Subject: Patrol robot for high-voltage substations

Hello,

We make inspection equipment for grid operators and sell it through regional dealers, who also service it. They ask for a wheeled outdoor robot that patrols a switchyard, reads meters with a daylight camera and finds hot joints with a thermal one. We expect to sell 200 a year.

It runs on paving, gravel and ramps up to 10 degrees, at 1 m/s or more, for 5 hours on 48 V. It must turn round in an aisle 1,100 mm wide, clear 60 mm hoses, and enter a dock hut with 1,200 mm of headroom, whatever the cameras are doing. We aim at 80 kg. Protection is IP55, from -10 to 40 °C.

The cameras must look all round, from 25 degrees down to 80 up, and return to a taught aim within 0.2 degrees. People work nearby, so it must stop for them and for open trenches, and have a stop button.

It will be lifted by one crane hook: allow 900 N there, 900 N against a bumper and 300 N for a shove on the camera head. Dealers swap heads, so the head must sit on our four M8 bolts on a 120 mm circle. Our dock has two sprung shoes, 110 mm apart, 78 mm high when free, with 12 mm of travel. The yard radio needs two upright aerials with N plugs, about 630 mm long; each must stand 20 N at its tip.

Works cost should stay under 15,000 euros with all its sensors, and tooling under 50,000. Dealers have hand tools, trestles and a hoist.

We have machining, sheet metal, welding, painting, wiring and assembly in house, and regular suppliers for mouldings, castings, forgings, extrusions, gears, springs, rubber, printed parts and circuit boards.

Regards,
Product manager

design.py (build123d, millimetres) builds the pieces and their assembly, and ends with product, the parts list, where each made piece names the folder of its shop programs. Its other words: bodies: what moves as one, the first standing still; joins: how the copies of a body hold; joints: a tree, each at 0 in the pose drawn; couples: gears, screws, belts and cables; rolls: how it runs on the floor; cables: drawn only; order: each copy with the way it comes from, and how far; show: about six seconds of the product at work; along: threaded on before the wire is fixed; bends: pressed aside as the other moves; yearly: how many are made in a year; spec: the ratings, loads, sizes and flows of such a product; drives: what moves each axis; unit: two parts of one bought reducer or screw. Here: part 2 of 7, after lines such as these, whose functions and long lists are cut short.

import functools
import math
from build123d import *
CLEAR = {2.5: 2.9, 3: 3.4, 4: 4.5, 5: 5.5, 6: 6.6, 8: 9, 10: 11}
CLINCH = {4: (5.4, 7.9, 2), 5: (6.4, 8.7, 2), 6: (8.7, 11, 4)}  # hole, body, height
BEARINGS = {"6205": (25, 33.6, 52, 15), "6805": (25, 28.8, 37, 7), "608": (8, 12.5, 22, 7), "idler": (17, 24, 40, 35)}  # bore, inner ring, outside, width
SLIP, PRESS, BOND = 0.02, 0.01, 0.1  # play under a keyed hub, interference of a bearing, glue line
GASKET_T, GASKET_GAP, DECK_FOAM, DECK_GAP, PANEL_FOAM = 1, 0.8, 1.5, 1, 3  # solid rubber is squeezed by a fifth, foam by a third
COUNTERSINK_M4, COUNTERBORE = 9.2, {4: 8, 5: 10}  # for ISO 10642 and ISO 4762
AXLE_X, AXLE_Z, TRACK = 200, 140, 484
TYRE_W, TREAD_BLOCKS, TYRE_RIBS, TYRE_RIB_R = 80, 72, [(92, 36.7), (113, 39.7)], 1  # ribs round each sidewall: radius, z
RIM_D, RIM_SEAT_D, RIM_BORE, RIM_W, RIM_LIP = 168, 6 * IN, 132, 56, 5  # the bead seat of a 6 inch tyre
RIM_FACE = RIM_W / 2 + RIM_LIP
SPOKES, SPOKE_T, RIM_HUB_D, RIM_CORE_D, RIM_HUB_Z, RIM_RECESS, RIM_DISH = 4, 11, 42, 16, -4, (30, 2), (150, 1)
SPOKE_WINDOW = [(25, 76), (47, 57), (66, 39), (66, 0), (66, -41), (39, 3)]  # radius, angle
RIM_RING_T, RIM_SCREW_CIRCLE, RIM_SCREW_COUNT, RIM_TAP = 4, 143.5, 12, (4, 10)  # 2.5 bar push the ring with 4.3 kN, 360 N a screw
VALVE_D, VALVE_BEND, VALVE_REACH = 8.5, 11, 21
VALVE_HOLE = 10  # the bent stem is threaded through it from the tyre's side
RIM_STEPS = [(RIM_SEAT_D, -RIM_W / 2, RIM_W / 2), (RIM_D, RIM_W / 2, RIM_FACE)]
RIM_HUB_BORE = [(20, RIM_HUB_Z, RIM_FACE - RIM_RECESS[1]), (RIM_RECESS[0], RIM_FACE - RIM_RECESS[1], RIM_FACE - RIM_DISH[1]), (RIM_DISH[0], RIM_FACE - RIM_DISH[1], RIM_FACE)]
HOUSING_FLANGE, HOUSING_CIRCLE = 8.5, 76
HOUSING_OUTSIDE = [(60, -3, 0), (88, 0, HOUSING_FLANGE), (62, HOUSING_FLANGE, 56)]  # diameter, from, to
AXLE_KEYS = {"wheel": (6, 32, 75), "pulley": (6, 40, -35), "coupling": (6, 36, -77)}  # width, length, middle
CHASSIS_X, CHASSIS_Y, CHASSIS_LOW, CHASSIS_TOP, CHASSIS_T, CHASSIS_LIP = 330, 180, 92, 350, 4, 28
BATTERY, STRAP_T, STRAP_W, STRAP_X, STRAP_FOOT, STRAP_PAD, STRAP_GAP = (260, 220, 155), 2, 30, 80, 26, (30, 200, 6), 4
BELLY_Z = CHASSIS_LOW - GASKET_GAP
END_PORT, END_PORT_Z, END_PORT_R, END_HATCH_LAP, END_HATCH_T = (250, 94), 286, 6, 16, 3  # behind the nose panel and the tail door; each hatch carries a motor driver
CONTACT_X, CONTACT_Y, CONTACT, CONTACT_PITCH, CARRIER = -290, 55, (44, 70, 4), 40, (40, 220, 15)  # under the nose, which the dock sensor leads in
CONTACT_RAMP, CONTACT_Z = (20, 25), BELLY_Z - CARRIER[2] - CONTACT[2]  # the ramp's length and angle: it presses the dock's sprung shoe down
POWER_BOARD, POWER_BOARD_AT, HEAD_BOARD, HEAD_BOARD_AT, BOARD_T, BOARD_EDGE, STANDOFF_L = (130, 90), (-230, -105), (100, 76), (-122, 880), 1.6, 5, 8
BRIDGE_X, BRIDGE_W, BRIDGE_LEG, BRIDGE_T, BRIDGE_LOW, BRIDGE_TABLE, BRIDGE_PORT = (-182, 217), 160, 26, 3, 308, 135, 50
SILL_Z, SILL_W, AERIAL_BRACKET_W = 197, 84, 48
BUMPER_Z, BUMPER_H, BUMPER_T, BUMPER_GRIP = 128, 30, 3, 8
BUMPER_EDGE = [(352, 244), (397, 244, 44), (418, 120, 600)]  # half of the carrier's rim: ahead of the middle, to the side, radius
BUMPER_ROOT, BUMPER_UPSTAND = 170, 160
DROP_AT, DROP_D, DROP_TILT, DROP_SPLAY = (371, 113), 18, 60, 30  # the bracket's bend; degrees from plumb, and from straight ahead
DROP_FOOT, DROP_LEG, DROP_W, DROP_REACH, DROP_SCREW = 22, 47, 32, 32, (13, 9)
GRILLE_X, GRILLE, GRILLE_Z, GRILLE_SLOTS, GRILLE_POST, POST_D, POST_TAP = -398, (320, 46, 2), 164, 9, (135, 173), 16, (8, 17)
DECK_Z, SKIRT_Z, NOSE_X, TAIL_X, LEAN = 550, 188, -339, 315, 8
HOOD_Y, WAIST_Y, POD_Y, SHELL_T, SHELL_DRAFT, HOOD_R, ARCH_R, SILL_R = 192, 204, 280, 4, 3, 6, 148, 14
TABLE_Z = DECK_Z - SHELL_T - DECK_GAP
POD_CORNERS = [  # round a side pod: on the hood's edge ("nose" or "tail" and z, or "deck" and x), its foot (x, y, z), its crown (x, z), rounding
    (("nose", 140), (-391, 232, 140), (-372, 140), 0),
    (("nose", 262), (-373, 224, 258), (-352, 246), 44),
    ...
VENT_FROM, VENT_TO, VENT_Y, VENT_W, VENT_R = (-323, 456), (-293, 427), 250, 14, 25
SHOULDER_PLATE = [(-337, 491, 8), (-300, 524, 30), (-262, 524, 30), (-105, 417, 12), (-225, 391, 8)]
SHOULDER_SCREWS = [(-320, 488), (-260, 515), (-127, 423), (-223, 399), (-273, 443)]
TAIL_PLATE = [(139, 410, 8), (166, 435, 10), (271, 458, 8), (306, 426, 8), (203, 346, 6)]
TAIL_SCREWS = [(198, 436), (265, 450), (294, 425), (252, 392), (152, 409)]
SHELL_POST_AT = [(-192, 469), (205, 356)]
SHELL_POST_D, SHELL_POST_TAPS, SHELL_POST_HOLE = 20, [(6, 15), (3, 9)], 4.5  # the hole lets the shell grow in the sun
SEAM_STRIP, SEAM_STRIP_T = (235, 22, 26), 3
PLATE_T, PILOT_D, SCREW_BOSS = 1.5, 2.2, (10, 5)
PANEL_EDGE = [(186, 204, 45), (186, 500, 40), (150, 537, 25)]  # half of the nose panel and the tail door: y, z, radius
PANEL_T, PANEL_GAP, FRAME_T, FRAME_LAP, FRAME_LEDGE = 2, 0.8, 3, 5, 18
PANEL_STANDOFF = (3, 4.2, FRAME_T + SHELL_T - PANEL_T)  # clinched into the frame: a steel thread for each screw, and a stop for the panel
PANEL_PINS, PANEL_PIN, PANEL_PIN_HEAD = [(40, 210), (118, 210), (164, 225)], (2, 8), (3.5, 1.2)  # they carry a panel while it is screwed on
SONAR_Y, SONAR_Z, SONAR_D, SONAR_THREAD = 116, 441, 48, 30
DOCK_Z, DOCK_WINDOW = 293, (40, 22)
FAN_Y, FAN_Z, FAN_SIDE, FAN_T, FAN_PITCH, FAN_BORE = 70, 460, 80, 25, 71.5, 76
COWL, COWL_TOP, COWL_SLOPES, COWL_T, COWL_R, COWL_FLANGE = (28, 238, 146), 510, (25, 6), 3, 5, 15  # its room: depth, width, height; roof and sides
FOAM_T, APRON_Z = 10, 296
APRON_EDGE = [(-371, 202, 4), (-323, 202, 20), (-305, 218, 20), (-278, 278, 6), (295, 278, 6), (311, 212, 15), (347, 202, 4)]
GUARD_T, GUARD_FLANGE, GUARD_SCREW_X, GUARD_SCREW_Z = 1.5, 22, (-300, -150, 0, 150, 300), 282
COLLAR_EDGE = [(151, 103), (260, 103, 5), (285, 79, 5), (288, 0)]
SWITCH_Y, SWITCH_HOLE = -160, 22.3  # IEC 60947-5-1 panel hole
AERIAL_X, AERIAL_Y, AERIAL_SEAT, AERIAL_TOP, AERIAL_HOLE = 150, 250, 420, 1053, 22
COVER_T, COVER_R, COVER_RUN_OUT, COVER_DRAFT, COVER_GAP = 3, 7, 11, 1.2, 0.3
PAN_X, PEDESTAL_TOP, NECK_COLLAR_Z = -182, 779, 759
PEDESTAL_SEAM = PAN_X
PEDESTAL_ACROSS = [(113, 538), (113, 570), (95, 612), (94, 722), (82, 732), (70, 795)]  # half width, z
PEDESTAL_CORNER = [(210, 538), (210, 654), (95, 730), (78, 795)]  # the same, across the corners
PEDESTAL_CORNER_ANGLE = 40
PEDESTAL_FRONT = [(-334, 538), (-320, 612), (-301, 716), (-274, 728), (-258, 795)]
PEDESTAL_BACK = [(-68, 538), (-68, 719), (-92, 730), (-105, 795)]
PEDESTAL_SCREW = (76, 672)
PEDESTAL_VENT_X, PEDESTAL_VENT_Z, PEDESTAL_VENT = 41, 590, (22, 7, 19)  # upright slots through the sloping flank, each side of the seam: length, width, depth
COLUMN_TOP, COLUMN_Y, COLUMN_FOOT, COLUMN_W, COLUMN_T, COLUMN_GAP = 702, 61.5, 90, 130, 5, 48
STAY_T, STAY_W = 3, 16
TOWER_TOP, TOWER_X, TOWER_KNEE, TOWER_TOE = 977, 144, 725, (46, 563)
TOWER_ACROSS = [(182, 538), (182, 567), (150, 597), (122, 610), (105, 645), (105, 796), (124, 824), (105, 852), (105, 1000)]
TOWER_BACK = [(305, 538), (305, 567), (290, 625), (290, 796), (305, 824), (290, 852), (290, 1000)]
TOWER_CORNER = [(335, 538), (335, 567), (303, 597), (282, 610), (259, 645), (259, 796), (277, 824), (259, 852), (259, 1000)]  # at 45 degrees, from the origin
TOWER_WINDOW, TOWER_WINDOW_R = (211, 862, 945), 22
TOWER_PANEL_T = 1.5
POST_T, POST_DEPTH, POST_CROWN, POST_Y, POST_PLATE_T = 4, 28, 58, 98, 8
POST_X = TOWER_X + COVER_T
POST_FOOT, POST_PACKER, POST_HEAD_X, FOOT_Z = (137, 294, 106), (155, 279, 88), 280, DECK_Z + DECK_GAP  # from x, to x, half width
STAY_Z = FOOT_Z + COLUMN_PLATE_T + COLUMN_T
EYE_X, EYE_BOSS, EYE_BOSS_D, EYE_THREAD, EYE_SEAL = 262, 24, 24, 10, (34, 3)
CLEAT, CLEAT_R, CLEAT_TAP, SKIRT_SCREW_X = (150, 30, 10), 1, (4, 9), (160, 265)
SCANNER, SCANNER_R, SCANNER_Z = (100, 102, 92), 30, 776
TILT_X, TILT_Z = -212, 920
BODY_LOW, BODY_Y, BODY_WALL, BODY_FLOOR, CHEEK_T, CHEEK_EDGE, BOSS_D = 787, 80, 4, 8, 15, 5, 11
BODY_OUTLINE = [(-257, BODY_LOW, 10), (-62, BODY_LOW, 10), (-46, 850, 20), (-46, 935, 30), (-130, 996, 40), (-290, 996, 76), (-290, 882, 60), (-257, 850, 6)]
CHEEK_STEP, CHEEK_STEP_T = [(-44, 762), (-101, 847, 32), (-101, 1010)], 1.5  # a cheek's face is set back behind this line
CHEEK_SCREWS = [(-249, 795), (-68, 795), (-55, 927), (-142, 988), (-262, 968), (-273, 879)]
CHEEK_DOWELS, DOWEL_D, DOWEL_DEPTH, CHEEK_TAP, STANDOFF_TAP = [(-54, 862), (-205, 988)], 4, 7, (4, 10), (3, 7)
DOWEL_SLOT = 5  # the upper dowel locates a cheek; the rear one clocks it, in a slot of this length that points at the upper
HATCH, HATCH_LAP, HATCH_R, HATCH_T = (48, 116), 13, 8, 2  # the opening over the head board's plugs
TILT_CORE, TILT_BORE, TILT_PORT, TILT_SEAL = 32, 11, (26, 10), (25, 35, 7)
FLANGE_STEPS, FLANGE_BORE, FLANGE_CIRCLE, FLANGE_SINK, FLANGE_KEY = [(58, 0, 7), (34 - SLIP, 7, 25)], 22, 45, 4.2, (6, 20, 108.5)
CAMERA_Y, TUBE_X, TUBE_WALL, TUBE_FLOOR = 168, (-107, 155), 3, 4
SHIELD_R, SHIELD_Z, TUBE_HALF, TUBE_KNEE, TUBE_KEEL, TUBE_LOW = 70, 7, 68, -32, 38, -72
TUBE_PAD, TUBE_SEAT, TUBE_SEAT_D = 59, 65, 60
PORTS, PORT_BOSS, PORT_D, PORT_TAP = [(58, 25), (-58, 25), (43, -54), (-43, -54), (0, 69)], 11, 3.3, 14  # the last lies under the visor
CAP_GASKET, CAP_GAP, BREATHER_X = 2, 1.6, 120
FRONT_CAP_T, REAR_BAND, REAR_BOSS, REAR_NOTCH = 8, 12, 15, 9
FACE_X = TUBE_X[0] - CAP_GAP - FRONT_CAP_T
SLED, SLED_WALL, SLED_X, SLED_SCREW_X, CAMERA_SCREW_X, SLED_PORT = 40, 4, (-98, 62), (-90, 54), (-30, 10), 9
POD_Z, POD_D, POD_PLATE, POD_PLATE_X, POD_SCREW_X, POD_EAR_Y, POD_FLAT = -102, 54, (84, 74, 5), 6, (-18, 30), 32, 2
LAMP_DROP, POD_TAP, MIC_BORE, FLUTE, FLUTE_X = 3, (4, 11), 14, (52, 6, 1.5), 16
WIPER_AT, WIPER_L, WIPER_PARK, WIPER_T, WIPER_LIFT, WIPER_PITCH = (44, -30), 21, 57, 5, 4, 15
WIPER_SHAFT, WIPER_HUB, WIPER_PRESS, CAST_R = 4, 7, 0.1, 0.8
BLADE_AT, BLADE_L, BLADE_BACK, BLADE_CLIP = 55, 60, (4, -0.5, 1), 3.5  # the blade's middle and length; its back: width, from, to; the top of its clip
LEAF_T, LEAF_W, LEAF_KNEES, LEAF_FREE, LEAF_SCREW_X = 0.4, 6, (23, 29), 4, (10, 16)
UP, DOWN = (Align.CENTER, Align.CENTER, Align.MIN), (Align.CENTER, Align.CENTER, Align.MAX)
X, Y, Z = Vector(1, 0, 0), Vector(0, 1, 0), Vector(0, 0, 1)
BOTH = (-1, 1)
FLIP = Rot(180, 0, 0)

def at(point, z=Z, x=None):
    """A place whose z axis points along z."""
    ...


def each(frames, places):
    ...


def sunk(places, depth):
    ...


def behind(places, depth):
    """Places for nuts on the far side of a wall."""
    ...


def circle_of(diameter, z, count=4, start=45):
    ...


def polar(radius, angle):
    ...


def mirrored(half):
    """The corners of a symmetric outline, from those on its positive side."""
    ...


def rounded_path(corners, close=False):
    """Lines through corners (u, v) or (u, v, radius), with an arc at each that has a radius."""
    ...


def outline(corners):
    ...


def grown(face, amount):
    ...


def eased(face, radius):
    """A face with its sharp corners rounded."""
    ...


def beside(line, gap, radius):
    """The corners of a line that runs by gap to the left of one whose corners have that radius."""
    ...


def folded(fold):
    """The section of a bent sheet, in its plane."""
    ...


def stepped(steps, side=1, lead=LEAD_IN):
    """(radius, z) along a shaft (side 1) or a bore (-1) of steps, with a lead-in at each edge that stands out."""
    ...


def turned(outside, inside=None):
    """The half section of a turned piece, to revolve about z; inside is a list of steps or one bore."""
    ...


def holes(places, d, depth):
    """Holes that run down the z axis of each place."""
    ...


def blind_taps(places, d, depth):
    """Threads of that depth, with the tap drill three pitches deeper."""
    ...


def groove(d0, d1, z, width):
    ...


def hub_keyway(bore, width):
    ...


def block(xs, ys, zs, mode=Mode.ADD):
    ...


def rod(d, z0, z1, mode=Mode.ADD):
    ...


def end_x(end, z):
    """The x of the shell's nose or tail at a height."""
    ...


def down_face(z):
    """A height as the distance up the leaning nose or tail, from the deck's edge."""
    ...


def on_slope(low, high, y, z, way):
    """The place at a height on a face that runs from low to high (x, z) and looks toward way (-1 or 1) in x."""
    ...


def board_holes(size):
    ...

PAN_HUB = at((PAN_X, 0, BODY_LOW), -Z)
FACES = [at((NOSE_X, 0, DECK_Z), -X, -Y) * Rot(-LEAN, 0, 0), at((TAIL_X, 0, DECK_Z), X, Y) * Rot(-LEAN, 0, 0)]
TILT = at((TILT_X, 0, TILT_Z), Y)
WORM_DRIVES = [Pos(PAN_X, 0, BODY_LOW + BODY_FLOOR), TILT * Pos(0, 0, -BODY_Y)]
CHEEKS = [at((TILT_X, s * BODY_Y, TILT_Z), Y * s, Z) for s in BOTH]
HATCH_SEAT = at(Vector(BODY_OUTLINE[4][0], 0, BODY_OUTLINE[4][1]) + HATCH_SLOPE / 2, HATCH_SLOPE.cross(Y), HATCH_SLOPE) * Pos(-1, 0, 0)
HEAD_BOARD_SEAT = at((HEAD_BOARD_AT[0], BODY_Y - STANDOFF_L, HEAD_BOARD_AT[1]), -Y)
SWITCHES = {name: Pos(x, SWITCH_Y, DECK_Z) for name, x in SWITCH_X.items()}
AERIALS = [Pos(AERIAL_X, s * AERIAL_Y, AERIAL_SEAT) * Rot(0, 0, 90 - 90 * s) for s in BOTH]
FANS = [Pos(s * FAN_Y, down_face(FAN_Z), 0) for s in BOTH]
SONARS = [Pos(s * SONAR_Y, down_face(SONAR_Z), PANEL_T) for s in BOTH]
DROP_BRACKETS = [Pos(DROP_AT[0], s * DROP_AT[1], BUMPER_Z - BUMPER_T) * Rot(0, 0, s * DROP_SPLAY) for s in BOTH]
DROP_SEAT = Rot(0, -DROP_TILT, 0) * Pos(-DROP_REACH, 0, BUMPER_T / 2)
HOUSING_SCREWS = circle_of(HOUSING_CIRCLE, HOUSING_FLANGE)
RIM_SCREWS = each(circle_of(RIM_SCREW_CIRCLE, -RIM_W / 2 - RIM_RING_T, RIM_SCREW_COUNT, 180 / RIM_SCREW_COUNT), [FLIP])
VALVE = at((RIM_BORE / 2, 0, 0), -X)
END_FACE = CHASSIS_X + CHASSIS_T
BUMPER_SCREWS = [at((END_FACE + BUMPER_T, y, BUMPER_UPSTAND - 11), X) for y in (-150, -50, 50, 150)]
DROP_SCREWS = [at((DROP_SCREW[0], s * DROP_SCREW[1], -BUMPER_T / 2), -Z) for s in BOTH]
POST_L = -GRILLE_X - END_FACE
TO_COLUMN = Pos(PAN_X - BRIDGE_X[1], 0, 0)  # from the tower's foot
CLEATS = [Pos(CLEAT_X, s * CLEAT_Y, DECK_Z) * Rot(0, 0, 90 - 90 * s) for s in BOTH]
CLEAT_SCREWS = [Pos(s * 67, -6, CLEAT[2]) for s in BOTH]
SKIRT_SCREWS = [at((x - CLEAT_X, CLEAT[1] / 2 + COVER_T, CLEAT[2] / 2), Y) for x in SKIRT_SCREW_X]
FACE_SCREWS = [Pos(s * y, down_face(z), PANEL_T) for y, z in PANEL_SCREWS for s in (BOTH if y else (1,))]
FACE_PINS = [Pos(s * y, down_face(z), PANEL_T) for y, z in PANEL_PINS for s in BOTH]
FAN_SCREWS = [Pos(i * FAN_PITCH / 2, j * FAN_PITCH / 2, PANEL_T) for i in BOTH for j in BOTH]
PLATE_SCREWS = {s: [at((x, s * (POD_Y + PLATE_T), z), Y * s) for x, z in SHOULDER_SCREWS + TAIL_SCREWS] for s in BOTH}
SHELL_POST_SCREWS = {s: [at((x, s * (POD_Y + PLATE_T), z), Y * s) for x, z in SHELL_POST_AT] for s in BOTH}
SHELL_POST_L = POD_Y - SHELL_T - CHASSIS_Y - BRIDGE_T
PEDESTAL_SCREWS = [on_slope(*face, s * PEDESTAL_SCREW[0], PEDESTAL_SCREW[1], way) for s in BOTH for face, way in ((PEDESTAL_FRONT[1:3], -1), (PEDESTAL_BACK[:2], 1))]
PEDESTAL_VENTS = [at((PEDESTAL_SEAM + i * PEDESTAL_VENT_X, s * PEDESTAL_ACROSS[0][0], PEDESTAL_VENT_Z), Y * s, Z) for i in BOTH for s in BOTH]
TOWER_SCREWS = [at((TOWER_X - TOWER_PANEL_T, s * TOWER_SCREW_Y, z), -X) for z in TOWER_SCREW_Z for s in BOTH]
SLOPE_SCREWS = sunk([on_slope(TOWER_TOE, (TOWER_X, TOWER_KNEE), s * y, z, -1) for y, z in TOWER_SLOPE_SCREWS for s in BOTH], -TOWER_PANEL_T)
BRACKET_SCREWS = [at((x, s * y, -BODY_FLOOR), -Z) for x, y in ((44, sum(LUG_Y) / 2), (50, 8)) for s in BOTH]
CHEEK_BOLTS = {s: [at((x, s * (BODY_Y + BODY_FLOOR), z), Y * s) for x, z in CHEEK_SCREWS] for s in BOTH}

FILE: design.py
DOWELS = {s: [at((x, s * BODY_Y, z), Y * s) for x, z in CHEEK_DOWELS] for s in BOTH}
DOWEL_SLOTS = {s: at(rear.position, -Y * s, upper.position - rear.position) for s, (rear, upper) in DOWELS.items()}
HATCH_SCREWS = [Pos(i * (HATCH[0] + HATCH_LAP) / 2, j * (HATCH[1] + HATCH_LAP - HATCH_R) / 2) for i in BOTH for j in (-1, 0, 1)]
FLANGE_SCREWS = each(circle_of(FLANGE_CIRCLE, FLANGE_SINK), [FLIP])
FRONT_CAP_SCREWS = [at((FACE_X, y, z), -X) for y, z in PORTS]
REAR_CAP_SCREWS = [at((TUBE_X[1] + CAP_GAP + REAR_BAND, y, z), X) for y, z in PORTS]
PORT_SEATS = [at((x, y, z), X * s) for x, s in zip(TUBE_X, BOTH) for y, z in PORTS]
TUBE_SEATS = {s: at((0, -s * TUBE_SEAT, 0), -Y * s) for s in BOTH}
SLED_SCREWS = [at((x, 0, TUBE_LOW), -Z) for x in SLED_SCREW_X]
BREATHER = at((BREATHER_X, 0, TUBE_LOW), -Z)
SLED_TOP = TUBE_LOW + TUBE_FLOOR + SLED
CAMERA_SCREWS = [at((x, 0, SLED_TOP - SLED_WALL), -Z) for x in CAMERA_SCREW_X]
POD_SCREWS = [Pos(x, 0, TUBE_LOW) for x in POD_SCREW_X]
POD_EARS = [at((x, s * POD_EAR_Y, TUBE_LOW), -Z) for x in POD_SCREW_X for s in BOTH]
WIPER_SET_SCREW = at((-WIPER_HUB, 0, WIPER_T / 2), -X)
LEAF_SCREWS = [*(Pos(x, 0, WIPER_T + LEAF_T) for x in LEAF_SCREW_X), Pos(BLADE_AT, 0, BLADE_CLIP + LEAF_T)]
POD_TOP = POD_D / 2 - POD_FLAT
POD_SEAT_Z = [POD_PLATE_X + s * (POD_PLATE[0] / 2 + 1) for s in BOTH]
POD_HOLES = [at((POD_TOP, 0, z), X) for z in (*POD_SCREW_X, CAMERA_SCREW_X[1])]  # front screw, rear screw, lead
FLUTES = [at((0, s * POD_D / 2, FLUTE_X), Y * s, Z) for s in BOTH]
POD_LEAD = Pos(CAMERA_SCREW_X[1], 0, TUBE_LOW)

# Bent sheets: plane of the section, middle line, thickness, inside radius
FOLDS = {
    "Chassis tub": (Plane.YZ, mirrored([(CHASSIS_Y - CHASSIS_LIP, CHASSIS_TOP - CHASSIS_T / 2), (CHASSIS_Y - CHASSIS_T / 2, CHASSIS_TOP - CHASSIS_T / 2),
                                        (CHASSIS_Y - CHASSIS_T / 2, CHASSIS_LOW + CHASSIS_T / 2)]), CHASSIS_T, CHASSIS_T),
    "Battery tray": (Plane.XZ, mirrored([((BATTERY[0] + STRAP_T) / 2 + 0.5, BELLY_Z + z) for z in (30, STRAP_T / 2)]), STRAP_T, STRAP_T),
    "Battery strap": (Plane.YZ, mirrored([(BATTERY[1] / 2 + y, BELLY_Z + 1.5 * STRAP_T + z) for y, z in ((STRAP_FOOT, 0), (1.5, 0), (1.5, BATTERY[2] + STRAP_GAP))]), STRAP_T, STRAP_T),
    **dict.fromkeys(("Bridge", "Tower bridge"), (Plane.YZ, mirrored([(CHASSIS_Y + BRIDGE_T / 2, z) for z in (BRIDGE_LOW, TABLE_Z - BRIDGE_T / 2)]), BRIDGE_T, 4)),
    "Charging contact": (Plane.XZ, [(x - CONTACT[0] / 2, z + CONTACT[2] / 2) for x, z in (polar(CONTACT_RAMP[0], 180 - CONTACT_RAMP[1]), (0, 0), (CONTACT[0], 0))], CONTACT[2], CONTACT[2]),
    "Seam strip": (Plane.YZ, [(WAIST_Y - SHELL_T - BOND - y, DECK_Z - SHELL_T - BOND - z)
                              for y, z in ((SEAM_STRIP[1], SEAM_STRIP_T / 2), (SEAM_STRIP_T / 2, SEAM_STRIP_T / 2), (SEAM_STRIP_T / 2, SEAM_STRIP[2]))], SEAM_STRIP_T, 5),
    "Wiper spring": (Plane.XZ, [(x, z + LEAF_T / 2) for x, z in ((LEAF_SCREW_X[0] - LEAF_W / 2, WIPER_T), *zip(LEAF_KNEES, (WIPER_T, BLADE_CLIP)), (BLADE_AT + LEAF_W / 2, BLADE_CLIP))], LEAF_T, 2),
    "Sill bracket": (Plane.YZ, [(CHASSIS_Y + BRIDGE_T / 2, SILL_Z - 34), (CHASSIS_Y + BRIDGE_T / 2, SILL_Z - BRIDGE_T / 2), (POD_Y - 1, SILL_Z - BRIDGE_T / 2)], BRIDGE_T, 4),
    "Aerial bracket": (Plane.YZ, [(CHASSIS_Y + 1.5 * BRIDGE_T - AERIAL_Y, -54), (CHASSIS_Y + 1.5 * BRIDGE_T - AERIAL_Y, -BRIDGE_T / 2), (16, -BRIDGE_T / 2)], BRIDGE_T, 4),
    "Bumper carrier": (Plane.XZ, [(END_FACE + BUMPER_T / 2, BUMPER_UPSTAND), (END_FACE + BUMPER_T / 2, BUMPER_Z), (BUMPER_EDGE[-1][0] + 5, BUMPER_Z)], BUMPER_T, 4),
    "Sensor bracket": (Plane.XZ, [polar(DROP_LEG, 180 + DROP_TILT), (0, 0), (DROP_FOOT, 0)], BUMPER_T, 4),
    **{f"{side} wheel guard": (Plane.YZ, [(s * y, APRON_Z - z) for y, z in ((CHASSIS_Y + GUARD_T / 2, GUARD_FLANGE), (CHASSIS_Y + GUARD_T / 2, GUARD_T / 2), (POD_Y, GUARD_T / 2))], GUARD_T, 2)
       for side, s in zip(("Left", "Right"), BOTH)},
    "Hood": (Plane.XZ, [c[:2] for c in beside([(end_x("nose", SKIRT_Z), SKIRT_Z), (NOSE_X, DECK_Z), (TAIL_X, DECK_Z), (end_x("tail", SKIRT_Z), SKIRT_Z)], -SHELL_T / 2, 0)], SHELL_T, HOOD_R),
    "Column side": (Plane.YZ, [(y, z - COLUMN_T / 2) for y, z in ((COLUMN_FOOT, STAY_Z), (COLUMN_Y - COLUMN_T / 2, STAY_Z), (COLUMN_Y - COLUMN_T / 2, COLUMN_TOP), (COLUMN_GAP / 2, COLUMN_TOP))], COLUMN_T, 1.5 * COLUMN_T),
    "Pedestal stay": (Plane.XZ, [(on_slope(*face, 0, z, way).position.X - way * (COVER_T + STAY_T / 2) * math.hypot(1, (face[1][0] - face[0][0]) / (face[1][1] - face[0][1])), z)
                                 for face, way in ((PEDESTAL_FRONT[1:3], -1), (PEDESTAL_BACK[:2], 1)) for z in (STAY_Z + STAY_T / 2, PEDESTAL_SCREW[1] + 9)[::way]], STAY_T, 4),
    "Tower post": (Plane.XY, [(x, y) for y, x in mirrored([(POST_Y, POST_X + POST_T / 2), (POST_CROWN, POST_X + POST_T / 2), (POST_CROWN, POST_X + POST_DEPTH - POST_T / 2)])], POST_T, 4),
    "Tower panel": (Plane.XZ, [c[:2] for c in beside([TOWER_TOE, (TOWER_X, TOWER_KNEE), (TOWER_X, TOWER_TOP)], TOWER_PANEL_T / 2, 0)], TOWER_PANEL_T, 9 - TOWER_PANEL_T),
}


# ================================================================ shell
# A strip laps each deck seam between the bridges; elsewhere 30 wide glass tape is laid in the adhesive behind the seams.
def toward(a, b, far, most=0.36):
    return a + (b - a) * min(far / (b - a).length, most)


def blended(cage, count):
    """Points on the smooth curve that rounds off a chain of corners, count to each corner."""
    mids = [cage[0], *[(p + q) / 2 for p, q in zip(cage[1:-2], cage[2:-1])], cage[-1]]
    shares = [k / count for k in range(count)]
    return [a * (1 - t) ** 2 + c * (2 * t * (1 - t)) + b * t**2 for a, c, b in zip(mids, cage[1:-1], mids[1:]) for t in shares] + [cage[-1]]


def heading(points, k):
    steps = [points[j + 1] - points[j] for j in (k - 1, k) if 0 <= j < len(points) - 1]
    return sum((step / step.length**2 for step in steps), Vector()).normalized()


@functools.cache
def pod_rings():
    """Rings of points on the right side shell, from the hood's edge over the waist and the flanks to the pod's flat face."""
    def cage(corners, reach):
        inner = [p for a, c, b, r in zip(corners, corners[1:], corners[2:], reach[1:]) for p in (toward(c, a, r), c, toward(c, b, r))]
        return [corners[0], *inner, corners[-1]]

    def inward(ring, k):
        a, b = [(ring[j + 1] - ring[j]).normalized() for j in (max(k - 1, 0), min(k, len(ring) - 2))]
        return Y.cross(a + b) / (1 + a.dot(b))

    reach = [row[3] for row in POD_CORNERS]
    edge = cage([Vector(v, WAIST_Y, DECK_Z) if on == "deck" else Vector(end_x(on, v), WAIST_Y, v) for (on, v), *_ in POD_CORNERS],
                 [2 * (HOOD_R + SHELL_T) if row[0][1] == DECK_Z else row[3] for row in POD_CORNERS])
    foot = cage([Vector(row[1]) for row in POD_CORNERS], reach)
    crown = cage([Vector(row[2][0], POD_Y, row[2][1]) for row in POD_CORNERS], reach)
    ribs = []
    for k, (f, c) in enumerate(zip(foot, crown)):
        draft = inward(edge, k) * ((WAIST_Y - HOOD_Y) * math.tan(math.radians(SHELL_DRAFT)))
        e, round_over, face = edge[k] + draft, Y * (WAIST_Y - HOOD_Y) + draft, c + inward(crown, k) * 8
        ribs.append(blended([e - round_over * 2.5, e - round_over * 2, e, toward(e, f, 24), toward(f, e, 70, 0.45), f, toward(f, c, 60, 0.55), toward(c, f, 16), c, face], 6))
    return [blended(list(ring), 4) for ring in zip(*ribs)]


@functools.cache
def side_body(wall=0):
    """The right side shell as a solid; with wall, the room in it."""
    rings = pod_rings()
    if wall:
        ribs = list(zip(*rings))
        rings = [[p + (-Y if j == len(rings) - 1 else (heading(ribs[i], j) if j else Y).cross(heading(ring, i)).normalized()) * wall for i, p in enumerate(ring)] for j, ring in enumerate(rings)]
    return Solid.make_loft([Wire([Edge.make_spline(ring, parameters=list(range(len(ring)))), Edge.make_line(ring[-1], ring[0])]) for ring in rings])


def wheel_arches():
    """What is cut from a pod's face over and between the wheels, in x and z."""
    with BuildSketch() as arches:
        with Locations(*[(s * AXLE_X, AXLE_Z) for s in BOTH]):
            Circle(ARCH_R)
        with Locations((0, AXLE_Z)):
            Rectangle(2 * AXLE_X, 2 * (SILL_Z - AXLE_Z))
        fillet(arches.vertices().filter_by_position(Axis.Y, SILL_Z - 1, SILL_Z + 1), SILL_R)
    return arches.face()


@functools.cache
def make_right_shell():
    with BuildPart() as shell:
        add(side_body())
        add(side_body(SHELL_T), mode=Mode.SUBTRACT)
        block((-500, 500), (HOOD_Y, POD_Y + 10), (SKIRT_Z, DECK_Z + 10), Mode.INTERSECT)
        extrude(Plane.XZ.offset(-POD_Y) * wheel_arches(), 20, both=True, mode=Mode.SUBTRACT)
        with BuildSketch(Plane.XZ.offset(-VENT_Y)):  # air inlet under the shoulder
            SlotCenterPoint((Vector(VENT_FROM) + Vector(VENT_TO)) / 2, VENT_TO, 2 * VENT_R)
        extrude(amount=-VENT_W, mode=Mode.SUBTRACT)
        holes(PLATE_SCREWS[1], PILOT_D, PLATE_T + SHELL_T + 1)
        holes(SHELL_POST_SCREWS[1], SHELL_POST_HOLE, PLATE_T + SHELL_T + 1)
        holes([AERIALS[1] * FLIP], AERIAL_HOLE, 50)
    return shell.part


def make_left_shell():
    with BuildPart() as shell:
        add(make_right_shell().mirror(Plane.XZ))
    return shell.part


def panel_outline():
    return outline(mirrored([(y, down_face(z), r) for y, z, r in PANEL_EDGE]))


def deck_openings():
    """Where the head column and the tower post stand through the deck."""
    x0, x1, y = POST_PACKER
    opening = outline(both_sides([(x0 - 1, y + 1, 2), (x1 + 1, y + 1, 2)]))
    return [TO_COLUMN * opening, opening]


def deck_gasket(k, half_width, screws=()):
    """Lies between a bridge and the deck, so that rain under a cover stays outside."""
    with BuildPart() as gasket:
        with BuildSketch(Plane.XY.offset(TABLE_Z - (DECK_FOAM - DECK_GAP) / 2)):
            with Locations((BRIDGE_X[k], 0)):
                RectangleRounded(BRIDGE_W, 2 * half_width, 4)
            add(deck_openings()[k], mode=Mode.SUBTRACT)
        extrude(amount=DECK_FOAM)
        if screws:
            holes(screws, CLEAR[5], 20)
    return gasket.part


def make_column_gasket():
    return deck_gasket(0, POST_FOOT[2])


def make_tower_gasket():
    return deck_gasket(1, CHASSIS_Y - 8, each(CLEATS, CLEAT_SCREWS))


def foot_outline(x0, x1, y):
    return outline(both_sides([(x0, y, 5), (x1, y, 5)]))


def make_foot_gasket():  # lies between the deck and the foot of tower or column
    with BuildPart() as gasket:
        with BuildSketch(Plane.XY.offset(DECK_Z - (DECK_FOAM - DECK_GAP) / 2)):
            add(foot_outline(*POST_FOOT))
            add(deck_openings()[1], mode=Mode.SUBTRACT)
        extrude(amount=DECK_FOAM)
    return gasket.part


def make_hood():
    with BuildPart() as hood:
        extrude(folded(FOLDS["Hood"]), HOOD_Y - BOND, both=True)
        for face in FACES:
            extrude(face * panel_outline(), -SHELL_T, mode=Mode.SUBTRACT)
        for opening in deck_openings():
            extrude(Pos(0, 0, DECK_Z) * opening, -SHELL_T, mode=Mode.SUBTRACT)
        holes(SWITCHES.values(), SWITCH_HOLE, SHELL_T)
        holes(sunk(each(CLEATS, CLEAT_SCREWS), CLEAT[2]), CLEAR[5], SHELL_T)
    return hood.part


def make_seam_strip():
    with BuildPart() as strip:
        extrude(folded(FOLDS["Seam strip"]), SEAM_STRIP[0] / 2, both=True)
    return strip.part


def make_shell_post():
    with BuildPart() as post:
        revolve(turned([(SHELL_POST_D, 0, SHELL_POST_L)]), Axis.Z)
        for end, thread in zip((FLIP, Pos(0, 0, SHELL_POST_L)), SHELL_POST_TAPS):
            blind_taps([end], *thread)
    return post.part


def make_panel_frame():
    with BuildPart() as frame:
        extrude(grown(panel_outline(), FRAME_LAP), -FRAME_T)
        extrude(grown(panel_outline(), -FRAME_LEDGE), -FRAME_T, mode=Mode.SUBTRACT)
        split(bisect_by=Plane.XZ.offset(SHELL_T + HOOD_R - 1))
        holes(FACE_SCREWS, PANEL_STANDOFF[1], PANEL_T + FRAME_T)
        holes(FACE_PINS, PANEL_PIN[0] + 1, PANEL_T + FRAME_T)
    return frame.part


def make_panel_gasket():
    with BuildPart() as gasket:
        extrude(grown(panel_outline(), -PANEL_GAP), PANEL_FOAM)
        extrude(grown(panel_outline(), -FRAME_LEDGE), PANEL_FOAM, mode=Mode.SUBTRACT)
        holes(sunk(FACE_SCREWS, PANEL_T - PANEL_FOAM), PANEL_STANDOFF[1], PANEL_FOAM)
        holes(sunk(FACE_PINS, PANEL_T - PANEL_FOAM), PANEL_PIN[0] + 1, PANEL_FOAM)
    return gasket.part


def make_nose_panel():
    with BuildPart() as panel:
        extrude(grown(panel_outline(), -PANEL_GAP), PANEL_T)
        holes(FACE_SCREWS, CLEAR[3], PANEL_T)
        holes(FACE_PINS, PANEL_PIN[0], PANEL_T)
        holes(SONARS, SONAR_THREAD + 0.4, PANEL_T)
        with BuildSketch():
            with Locations((0, down_face(DOCK_Z))):
                RectangleRounded(*DOCK_WINDOW, 2)
        extrude(amount=PANEL_T, mode=Mode.SUBTRACT)
    return panel.part


def make_tail_door():
    with BuildPart() as door:
        extrude(grown(panel_outline(), -PANEL_GAP), PANEL_T)
        holes(FACE_SCREWS, CLEAR[3], PANEL_T)
        holes(FACE_PINS, PANEL_PIN[0], PANEL_T)
        holes(each(FANS, FAN_SCREWS), CLINCH[4][0], PANEL_T)  # fans and screens are screwed on from inside
        with BuildSketch():  # outlet slots over the fans
            for rise in range(-32, 33, 8):
                with Locations(*each(FANS, [Pos(0, rise)])):
                    SlotOverall(2 * round(math.sqrt((FAN_BORE / 2) ** 2 - rise**2)), 5)
        extrude(amount=PANEL_T, mode=Mode.SUBTRACT)
    return door.part


def cowl_room(wall=0):
    """The room in the fan cowl, run out past its mouth, or grown by a wall: x stands off the door, z runs up it."""
    (depth, width, height), top = COWL, down_face(COWL_TOP)
    roof, side = (depth * math.tan(math.radians(slope)) for slope in COWL_SLOPES)
    low = top - height - COVER_RUN_OUT
    with BuildPart() as room:
        extrude(Plane.XZ * outline([*beside([(-depth, top + roof), (depth, top - roof), (depth, low)], wall, -wall), (-depth, low)]), width, both=True)
        extrude(outline(beside(both_sides([(-depth, width / 2 + side), (depth, width / 2 - side)]), wall, -wall)), low, dir=Z, mode=Mode.INTERSECT)
        split(bisect_by=Plane.YZ)
        fillet([edge for edge in room.edges() if edge.center().X > 1 and edge.center().Z > low + 1], COWL_R + wall)
    return room.part


def make_fan_cowl():
    """Roofs the outlet slots and opens only downward, 60 below the lowest."""
    top, half = down_face(COWL_TOP), COWL[1] / 2 + COWL_FLANGE
    with BuildPart() as cowl:
        add(cowl_room(COWL_T))
        block((0, COWL_T), (-half, half), (top - COWL[2], top + COWL_FLANGE))
        add(cowl_room(), mode=Mode.SUBTRACT)
        split(bisect_by=Plane.XY.offset(top - COWL[2]))
    return cowl.part


def make_outlet_filter():
    """Squeezed into the cowl's mouth, it breaks spray from below."""
    mouth = down_face(COWL_TOP) - COWL[2]
    with BuildPart() as mat:
        add(cowl_room(0.5))
        block((0, 2 * COWL[0]), (-COWL[1], COWL[1]), (mouth, mouth + FOAM_T), Mode.INTERSECT)
    return mat.part


def both_sides(half):
    """The corners (x, y) of an outline that is symmetric about the robot's middle."""
    return [(c[1], c[0], *c[2:]) for c in mirrored([(c[1], c[0], *c[2:]) for c in half])]


def make_splash_apron():  # lies on a wheel guard and seals it against the shell; its ends reach round the chassis to the hatches
    inner = END_PORT[0] / 2 + END_HATCH_LAP
    with BuildPart() as apron:
        with BuildSketch(Plane.XY.offset(-FOAM_T / 2)):
            add(outline([(APRON_EDGE[0][0], inner), *APRON_EDGE, (APRON_EDGE[-1][0], inner)]))
            Rectangle(2 * END_FACE, 2 * CHASSIS_Y, mode=Mode.SUBTRACT)
        extrude(amount=FOAM_T)
    return apron.part


def end_apron(end):
    """Shuts the gap between an end hatch and its panel, and comes off with the hatch."""
    root, edge = END_FACE + GASKET_GAP + END_HATCH_T, abs(end_x(end, APRON_Z + FOAM_T / 2)) - PANEL_T
    with BuildPart() as apron:
        with BuildSketch(Plane.XY.offset(APRON_Z)):
            add(outline(both_sides([(x, END_PORT[0] / 2 + END_HATCH_LAP) for x in (root, edge)])))
            if end == "nose":
                with Locations((edge, 0)):  # round the dock sensor
                    Rectangle(24, DOCK_WINDOW[0] + 14, mode=Mode.SUBTRACT)
        extrude(amount=FOAM_T)
    return apron.part


def make_nose_apron():
    return end_apron("nose")


def make_tail_apron():
    return end_apron("tail")


def trim_plate(corners, screws):
    with BuildPart() as plate:
        extrude(outline(corners), PLATE_T)
        holes([Pos(x, y, PLATE_T) for x, y in screws], CLEAR[3], PLATE_T)
    return plate.part


def make_shoulder_plate():
    return trim_plate(SHOULDER_PLATE, SHOULDER_SCREWS + SHELL_POST_AT[:1])


def make_tail_plate():
    return trim_plate(TAIL_PLATE, TAIL_SCREWS + SHELL_POST_AT[1:])


# ================================================================ pedestal and tower covers
def view(right, left, wall, radius):
    """The outline between two lines that rise on its right and its left, drawn in by wall."""
    return outline(beside(right, wall, radius) + beside(left, -wall, radius)[::-1])


def flipped(line):
    return [(-c[0], *c[1:]) for c in line]


def creases(part, low, high):
    """The sharp edges of a cover, but for those in its cut ends at the heights low and high."""
    found, sides = [], {}
    for face in part.faces():
        for edge in face.edges():
            sides.setdefault(edge, []).append(face)
    for edge, faces in sides.items():
        point = edge.position_at(0.5)
        if low + 0.1 < point.Z < high - 0.1 and faces[0].normal_at(point).get_angle(faces[-1].normal_at(point)) > 6:
            found.append(edge)
    return found


@functools.cache
def pedestal_body(wall=0):
    """The pedestal, run out past its trimmed ends; with wall, the room in it."""
    low, high = DECK_Z - COVER_RUN_OUT, PEDESTAL_TOP + COVER_RUN_OUT
    with BuildPart() as body:
        extrude(Plane.XZ * view(PEDESTAL_BACK, PEDESTAL_FRONT, wall, 9), 200, both=True)
        for s in BOTH:
            across = Pos(PEDESTAL_SEAM, 0, 0) * Rot(0, 0, s * COVER_DRAFT) * Plane.YZ.location
            extrude(across * view(PEDESTAL_ACROSS, flipped(PEDESTAL_ACROSS), wall, 9), 300, both=True, mode=Mode.INTERSECT)
            across = Pos(PAN_X, 0, 0) * Rot(0, 0, s * PEDESTAL_CORNER_ANGLE) * Plane.XZ.location
            extrude(across * view(PEDESTAL_CORNER, flipped(PEDESTAL_CORNER), wall, 9), 300, both=True, mode=Mode.INTERSECT)
        block((-400, 0), (-200, 200), (low, high), Mode.INTERSECT)
        fillet(creases(body.part, low, high), COVER_R - wall)
    return body.part


def pedestal_half(way):
    with BuildPart() as half:
        add(pedestal_body())
        add(pedestal_body(COVER_T), mode=Mode.SUBTRACT)
        block((PEDESTAL_SEAM + COVER_GAP * way, PEDESTAL_SEAM + 200 * way), (-200, 200), (DECK_Z + COVER_GAP, PEDESTAL_TOP), Mode.INTERSECT)
        holes(sunk(PEDESTAL_SCREWS, -1), CLEAR[5], COVER_T + 2)
        with BuildSketch(*map(Plane, PEDESTAL_VENTS)):
            SlotOverall(*PEDESTAL_VENT[:2])
        extrude(amount=-PEDESTAL_VENT[2], mode=Mode.SUBTRACT)
    return half.part


def make_pedestal_front():
    return pedestal_half(-1)


def make_pedestal_back():
    return pedestal_half(1)


def neck_collar(way):  # shuts one half of the pedestal round the turning neck
    with BuildPart() as collar:
        extrude(pedestal_body(COVER_T).split(Plane.XY.offset(NECK_COLLAR_Z)).faces().sort_by(Axis.Z)[0], FOAM_T, dir=Z)
        holes([PAN_HUB * FLIP], HOUSING_OUTSIDE[-1][0] + 0.4, BODY_LOW - NECK_COLLAR_Z)
        split(bisect_by=Plane((PEDESTAL_SEAM, 0, 0), z_dir=X * way))
    return collar.part


def make_front_neck_collar():
    return neck_collar(-1)


def make_rear_neck_collar():
    return neck_collar(1)


def tower_view(wall=0):
    return view(TOWER_ACROSS, flipped(TOWER_ACROSS), wall, 20)

@functools.cache
def tower_body(wall=0):
    """The tower's right half, run out past its trimmed edges; with wall, the room in it."""
    low = DECK_Z - COVER_RUN_OUT
    (eave, high), front = TOWER_ACROSS[-1], [(TOWER_TOE[0], low - 6), (*TOWER_TOE, 9), (TOWER_X, TOWER_KNEE, 9)]
    with BuildPart() as body:
        extrude(Plane.XZ * view([(400, low - 6), (400, high)], [*front, (TOWER_X, high)], wall, 20), 200, both=True)
        extrude(Plane.YZ * tower_view(wall), 400, mode=Mode.INTERSECT)
        for angle, line in ((2 * COVER_DRAFT, TOWER_BACK), (45, TOWER_CORNER)):  # the front stays flat for its panel, so the back takes the draft of both
            extrude(Rot(0, 0, angle) * Plane.XZ.location * view(line, flipped(line), wall, 20), 400, both=True, mode=Mode.INTERSECT)
        block((0, 400), (-COVER_RUN_OUT, 200), (low, high), Mode.INTERSECT)
        split(bisect_by=Plane(Pos(0, eave, TOWER_TOP - wall) * Rot(-COVER_DRAFT, 0, 0)), keep=Keep.BOTTOM)  # the roof sheds rain
        fillet([edge for edge in creases(body.part, low, high) if edge.center().Y > 0], COVER_R - wall)
    return body.part


@functools.cache
def make_right_tower_cover():
    x, low, high = TOWER_WINDOW
    with BuildPart() as cover:
        add(tower_body())
        add(tower_body(COVER_T), mode=Mode.SUBTRACT)
        block((0, 400), (0, 200), (DECK_Z + COVER_GAP, TOWER_TOP + COVER_T), Mode.INTERSECT)
        extrude(Plane.XZ * outline([(400, low), (400, high), (x, high, TOWER_WINDOW_R), (x, low, TOWER_WINDOW_R)]), 200, both=True, mode=Mode.SUBTRACT)
        holes(TOWER_SCREWS + sunk(each(CLEATS, SKIRT_SCREWS), -1), CLEAR[4], 6)
        holes(SLOPE_SCREWS, PILOT_D, 6)
        holes([Pos(EYE_X, 0, TOWER_TOP + COVER_T)], EYE_BOSS_D + 1, 2 * COVER_T)
    return cover.part


def make_left_tower_cover():
    with BuildPart() as cover:
        add(make_right_tower_cover().mirror(Plane.XZ))
    return cover.part


def make_scanner_collar():  # keeps the rain that enters the window out of the tower
    front, web = POST_X + POST_DEPTH, POST_CROWN + POST_T / 2
    inside = [(front + SCANNER[0], SCANNER[1] / 2, SCANNER_R), (front, SCANNER[1] / 2), (front, web, 2 * POST_T), (COLLAR_EDGE[0][0], web, 4)]
    with BuildPart() as collar:
        extrude(Pos(0, 0, TOWER_WINDOW[1] - FOAM_T) * outline(both_sides(inside + COLLAR_EDGE)), FOAM_T)
    return collar.part


def make_tower_panel():
    with BuildPart() as shape:
        extrude(folded(FOLDS["Tower panel"]), 176, both=True)
        extrude(Plane.YZ * tower_view(1), 400, mode=Mode.INTERSECT)
    with BuildPart() as panel:
        thicken([face for face in shape.faces() if face.normal_at().X > 0.8 and face.area > 500], -TOWER_PANEL_T)
        holes(TOWER_SCREWS, CLEAR[4], TOWER_PANEL_T)
        holes(SLOPE_SCREWS, CLEAR[3], TOWER_PANEL_T)
    return panel.part


# ================================================================ wheels
def spoke_window():
    p = [polar(*corner) for corner in SPOKE_WINDOW]
    with BuildSketch() as window:
        with BuildLine():
            ThreePointArc(*p[0:3])
            ThreePointArc(*p[2:5])
            ThreePointArc(p[4], p[5], p[0])
        make_face()
        fillet(window.vertices(), 2.5)
    return window.face()


def rim_casting(stock=0):
    """The rim's drum, spokes and hub with their draft; stock lies on the faces that are turned."""
    back, web = -RIM_W / 2 - stock, RIM_FACE - SPOKE_T
    section = [(RIM_CORE_D / 2, RIM_HUB_Z - stock), (RIM_HUB_D / 2 - 1, RIM_HUB_Z - stock), (RIM_HUB_D / 2, web, 3), (RIM_BORE / 2 + 0.2, web), (RIM_BORE / 2 + 1.4, back),
               (RIM_SEAT_D / 2 + stock, back), (RIM_SEAT_D / 2 + stock + 2, RIM_W / 2 - stock, 3), (RIM_D / 2 + stock, RIM_W / 2 - stock),
               (RIM_D / 2 + stock + 0.4, RIM_FACE + stock), (RIM_CORE_D / 2 - 1.5, RIM_FACE + stock)]
    with BuildPart() as casting:
        revolve(Plane.XZ * outline(section), Axis.Z)
        for k in range(SPOKES):
            loft([Rot(0, 0, 360 * k / SPOKES) * Pos(0, 0, z) * grown(spoke_window(), (web - 4 - z) * math.tan(math.radians(2))) for z in (web - 3, RIM_FACE + 4)], mode=Mode.SUBTRACT)
    return casting.part


def make_rim():
    with BuildPart() as rim:
        add(rim_casting())
        revolve(turned(RIM_STEPS), Axis.Z, mode=Mode.INTERSECT)
        revolve(Plane.XZ * outline([(0, RIM_HUB_Z), *stepped(RIM_HUB_BORE, -1), (0, RIM_FACE)]), Axis.Z, mode=Mode.SUBTRACT)
        hub_keyway(RIM_HUB_BORE[0][0], AXLE_KEYS["wheel"][0])
        blind_taps(sunk(RIM_SCREWS, RIM_RING_T), *RIM_TAP)
        holes([VALVE], VALVE_HOLE, 12)
    return rim.part


def make_rim_ring():  # the inner flange, which comes off for the tyre
    with BuildPart() as ring:
        rod(RIM_D, -RIM_W / 2 - RIM_RING_T, -RIM_W / 2)
        rod(RIM_BORE - 4, -RIM_W, 0, Mode.SUBTRACT)
        holes(RIM_SCREWS, CLEAR[4], RIM_RING_T)
    return ring.part


def make_tyre():
    seat, lip, w = RIM_SEAT_D / 2, RIM_D / 2 + 0.5, TYRE_W / 2
    outside = [(18, seat), (RIM_W / 2, seat), (RIM_W / 2, lip), (w - 5, lip + 1, 2), (w + 1, 106, 50), (w - 3, AXLE_Z - 2, 16)]
    inside = [(w - 10, AXLE_Z - 11, 12), (w - 7, 104, 20), (18, lip + 4)]
    section = [*outside, (0, AXLE_Z + 0.4, 200), *flipped(outside)[::-1], *flipped(inside)[::-1], *inside]
    with BuildPart() as tyre:
        revolve(Plane.XZ * outline([(c[1], c[0], *c[2:]) for c in section]), Axis.Z)
        for r, z in TYRE_RIBS:
            with Locations(*[(0, 0, s * z) for s in BOTH]):
                Torus(r, TYRE_RIB_R)
        for z in (-17, -7, 4, 14):
            groove(2 * AXLE_Z - 8, 2 * AXLE_Z + 4, z, 3)
        sipes = [Solid.extrude(Pos(0, -2, 0) * (Plane.XZ * outline([(r, s * z) for r, z in ((142, 20), (136, 20), (132, 31), (119, 37), (117, 43), (142, 43))])), Y * 4) for s in BOTH]
        with PolarLocations(0, TREAD_BLOCKS):
            add(sipes, mode=Mode.SUBTRACT)
    return tyre.part


def make_inner_tube():
    section = outline([(r, z, k) for z, r, k in mirrored([(17, RIM_SEAT_D / 2, 6), (17, 90, 6), (31.5, 105, 18), (29, AXLE_Z - 11.2, 12)])])
    with BuildPart() as tube:
        revolve(Plane.XZ * section, Axis.Z)
        revolve(Plane.XZ * grown(section, -1.5), Axis.Z, mode=Mode.SUBTRACT)
        holes([VALVE], 3, 14)
    return tube.part


def make_valve():
    """Bent outward, so that a pump reaches it between two spokes."""
    with BuildPart() as valve:
        revolve(turned([(VALVE_D, (RIM_BORE - RIM_SEAT_D) / 2 + 0.2, 3)]), Axis.Z)
        with BuildSketch():
            Circle(3)
        sweep(path=Plane.YZ * rounded_path([(0, 0), (0, VALVE_BEND, 7), (8 - VALVE_REACH, VALVE_BEND)]))
        with Locations(at((0, -VALVE_REACH, VALVE_BEND), -Y)):
            Cylinder(4.5, 10, align=DOWN)
    return valve.part


# ================================================================ bumpers
def make_bumper_carrier():
    root = [(CHASSIS_X, BUMPER_ROOT), (BUMPER_EDGE[0][0], BUMPER_ROOT, 5)]
    with BuildPart() as carrier:
        extrude(folded(FOLDS["Bumper carrier"]), 300, both=True)
        extrude(outline(both_sides(root + BUMPER_EDGE)), 200, mode=Mode.INTERSECT)
        holes(BUMPER_SCREWS, CLEAR[6], BUMPER_T)
        holes(each(DROP_BRACKETS, DROP_SCREWS), CLINCH[4][0], 2 * BUMPER_T)
    return carrier.part


def make_sensor_bracket():
    with BuildPart() as bracket:
        extrude(folded(FOLDS["Sensor bracket"]), DROP_W / 2, both=True)
        holes([DROP_SEAT], DROP_D + 0.4, BUMPER_T)
        holes(DROP_SCREWS, CLEAR[4], BUMPER_T)
    return bracket.part


def make_safety_edge():
    path = Pos(0, 0, BUMPER_Z) * rounded_path(both_sides(BUMPER_EDGE))
    with BuildPart() as edge:
        with BuildSketch(Plane(path.position_at(0), x_dir=Y, z_dir=X)):
            add(outline([(-BUMPER_GRIP, -BUMPER_H / 2, 3), (22, -BUMPER_H / 2, 14), (22, BUMPER_H / 2, 14), (-BUMPER_GRIP, BUMPER_H / 2, 3)]))
            Rectangle(BUMPER_GRIP, BUMPER_T, align=(Align.MAX, Align.CENTER), mode=Mode.SUBTRACT)
        sweep(path=path)
    return edge.part


def make_grille():
    with BuildPart() as grille:
        with BuildSketch():
            RectangleRounded(*GRILLE[:2], 5)
            with GridLocations(26, 0, GRILLE_SLOTS, 1):
                RectangleRounded(12, GRILLE[1] - 12, 3, mode=Mode.SUBTRACT)
            with Locations(*[(s * GRILLE_POST[0], GRILLE_POST[1] - GRILLE_Z) for s in BOTH]):
                Circle(CLEAR[8] / 2, mode=Mode.SUBTRACT)
        extrude(amount=GRILLE[2])
    return grille.part


def make_grille_post():
    with BuildPart() as post:
        revolve(turned([(POST_D, 0, POST_L)]), Axis.Z)
        blind_taps([FLIP, Pos(0, 0, POST_L)], *POST_TAP)
    return post.part


# ================================================================ head
def body_room():
    """The room inside the head's body, in x and z, with the bosses of the cheeks' screws."""
    with BuildSketch() as room:
        add(grown(outline(BODY_OUTLINE), -BODY_WALL))
        with Locations((PAN_X, BODY_LOW)):
            Rectangle(400, 2 * BODY_FLOOR, mode=Mode.SUBTRACT)
        with Locations(*CHEEK_SCREWS, *CHEEK_DOWELS):
            Circle(BOSS_D / 2 + 0.5, mode=Mode.SUBTRACT)
    return eased(room.faces().sort_by(SortBy.AREA)[-1], 1.5)


def body_casting(stock=0):
    with BuildPart() as casting:
        extrude(Plane.XZ * outline(BODY_OUTLINE), BODY_Y + stock, both=True)
        extrude(Plane.XZ * body_room(), BODY_Y + stock, both=True, mode=Mode.SUBTRACT)
    return casting.part


def hatch_outline(lap=0):
    with BuildSketch() as hatch:
        RectangleRounded(HATCH[0] + 2 * lap, HATCH[1] + 2 * lap, HATCH_R)
    return hatch.face()


def make_head_hatch():
    with BuildPart() as hatch:
        extrude(hatch_outline(HATCH_LAP), HATCH_T)
        holes(behind(HATCH_SCREWS, 0), CLEAR[3], HATCH_T)
    return hatch.part


def make_hatch_gasket():
    with BuildPart() as gasket:
        extrude(hatch_outline(HATCH_LAP), PANEL_FOAM)
        extrude(hatch_outline(), PANEL_FOAM, mode=Mode.SUBTRACT)
        holes(behind(HATCH_SCREWS, 0), CLEAR[3], PANEL_FOAM)
    return gasket.part


def make_head_body():
    with BuildPart() as body:
        add(body_casting())
        extrude(HATCH_SEAT * hatch_outline(), -BODY_WALL - 1, mode=Mode.SUBTRACT)
        holes(each([HATCH_SEAT], HATCH_SCREWS), 3, BODY_WALL + 1)
        holes([PAN_HUB], HOUSING_OUTSIDE[0][0] + 0.05, BODY_FLOOR)
        holes(sunk(each([PAN_HUB], HOUSING_SCREWS), HOUSING_FLANGE), 6, BODY_FLOOR)
        holes(each(WORM_DRIVES[:1], BRACKET_SCREWS), CLEAR[4], BODY_FLOOR)  # their play sets the worm's mesh
        for s in BOTH:
            blind_taps(sunk(CHEEK_BOLTS[s], BODY_FLOOR), *CHEEK_TAP)
            holes(DOWELS[s], DOWEL_D - PRESS, DOWEL_DEPTH)
    return body.part


def cast_pocket(face, way, depth):
    """A pocket with a fillet round its floor."""
    pocket = Solid.extrude(face, way * depth)
    add(pocket.fillet(CAST_R, pocket.faces().sort_by(Axis((0, 0, 0), way))[-1].edges()), mode=Mode.SUBTRACT)


def cheek_posts(side):
    """Where a cheek carries the tilt drive (left) or the head board (right), looking inward."""
    places = each(WORM_DRIVES[1:], BRACKET_SCREWS) if side < 0 else each([HEAD_BOARD_SEAT], board_holes(HEAD_BOARD))
    return [at((p.position.X, side * BODY_Y, p.position.Z), -Y * side) for p in places]


def cheek_casting(side, stock=0):
    inner = Plane.XZ.offset(-side * (BODY_Y - stock))
    with BuildPart() as casting:
        extrude(inner * outline(BODY_OUTLINE), CHEEK_T + stock, dir=Y * side)
        chamfer(casting.faces().sort_by(Axis((0, 0, 0), Y * side))[-1].edges(), CHEEK_EDGE)
        with BuildSketch(inner) as room:
            add(body_room())
            with Locations((TILT_X, TILT_Z)):
                Circle(23, mode=Mode.SUBTRACT)
            with Locations(*[(p.position.X, p.position.Z) for p in cheek_posts(side)]):
                Circle(6 if side < 0 else 4, mode=Mode.SUBTRACT)
        cast_pocket(room.sketch.faces().sort_by(SortBy.AREA)[-1], Y * side, CHEEK_T + stock - BODY_WALL - 1)
        holes([TILT * Pos(0, 0, 100)], TILT_CORE, 200)
    return casting.part


def cheek_screws(side):
    return CHEEK_BOLTS[side] + (each(WORM_DRIVES[1:], BRACKET_SCREWS) if side < 0 else [])


def cheek(side):
    bore = CHEEKS[side > 0]
    seats = [(BEARINGS["6805"][2] + SLIP, 0, BEARINGS["6805"][3]), (TILT_SEAL[1] - PRESS, BEARINGS["6805"][3], CHEEK_T)]
    screws = cheek_screws(side)
    with BuildPart() as part:
        add(cheek_casting(side))
        revolve(bore * (Plane.XZ * outline([(0, 0), *stepped(seats, -1)[:3], (seats[1][0] / 2, seats[1][1]), *stepped(seats, -1)[-2:], (0, CHEEK_T)])), Axis(bore), mode=Mode.SUBTRACT)
        step = outline([*CHEEK_STEP, (0, CHEEK_STEP[-1][1]), (0, CHEEK_STEP[0][1])])
        extrude(Plane.XZ.offset(-side * (BODY_Y + CHEEK_T)) * step, CHEEK_STEP_T, dir=-Y * side, mode=Mode.SUBTRACT)
        holes(screws, CLEAR[4], BODY_FLOOR)
        holes(behind(screws, 0), COUNTERBORE[4], CHEEK_T)
        holes(behind(DOWELS[side][1:], 0), DOWEL_D, DOWEL_DEPTH)
        with BuildSketch(Plane(DOWEL_SLOTS[side])) as slot:
            SlotOverall(DOWEL_SLOT, DOWEL_D + SLIP)
        extrude(slot.sketch, -DOWEL_DEPTH, mode=Mode.SUBTRACT)
        if side > 0:
            blind_taps(cheek_posts(side), *STANDOFF_TAP)
    return part.part


def make_left_cheek():
    return cheek(-1)


def make_right_cheek():
    return cheek(1)


# ================================================================ camera housings
def housing_section(shield=True):
    """A housing's outline in y and z: a round sunshield with drip edges over a chamfered keel."""
    with BuildSketch() as section:
        add(outline(mirrored([(TUBE_KEEL, TUBE_LOW, 3), (TUBE_HALF, TUBE_KNEE, 3), (TUBE_HALF, SHIELD_Z)])))
        with BuildLine():
            r = SHIELD_R if shield else TUBE_HALF
            arc = CenterArc((0, SHIELD_Z), r, 0, 180)
            Line(arc @ 1, arc @ 0)
        make_face()
    return section.face()
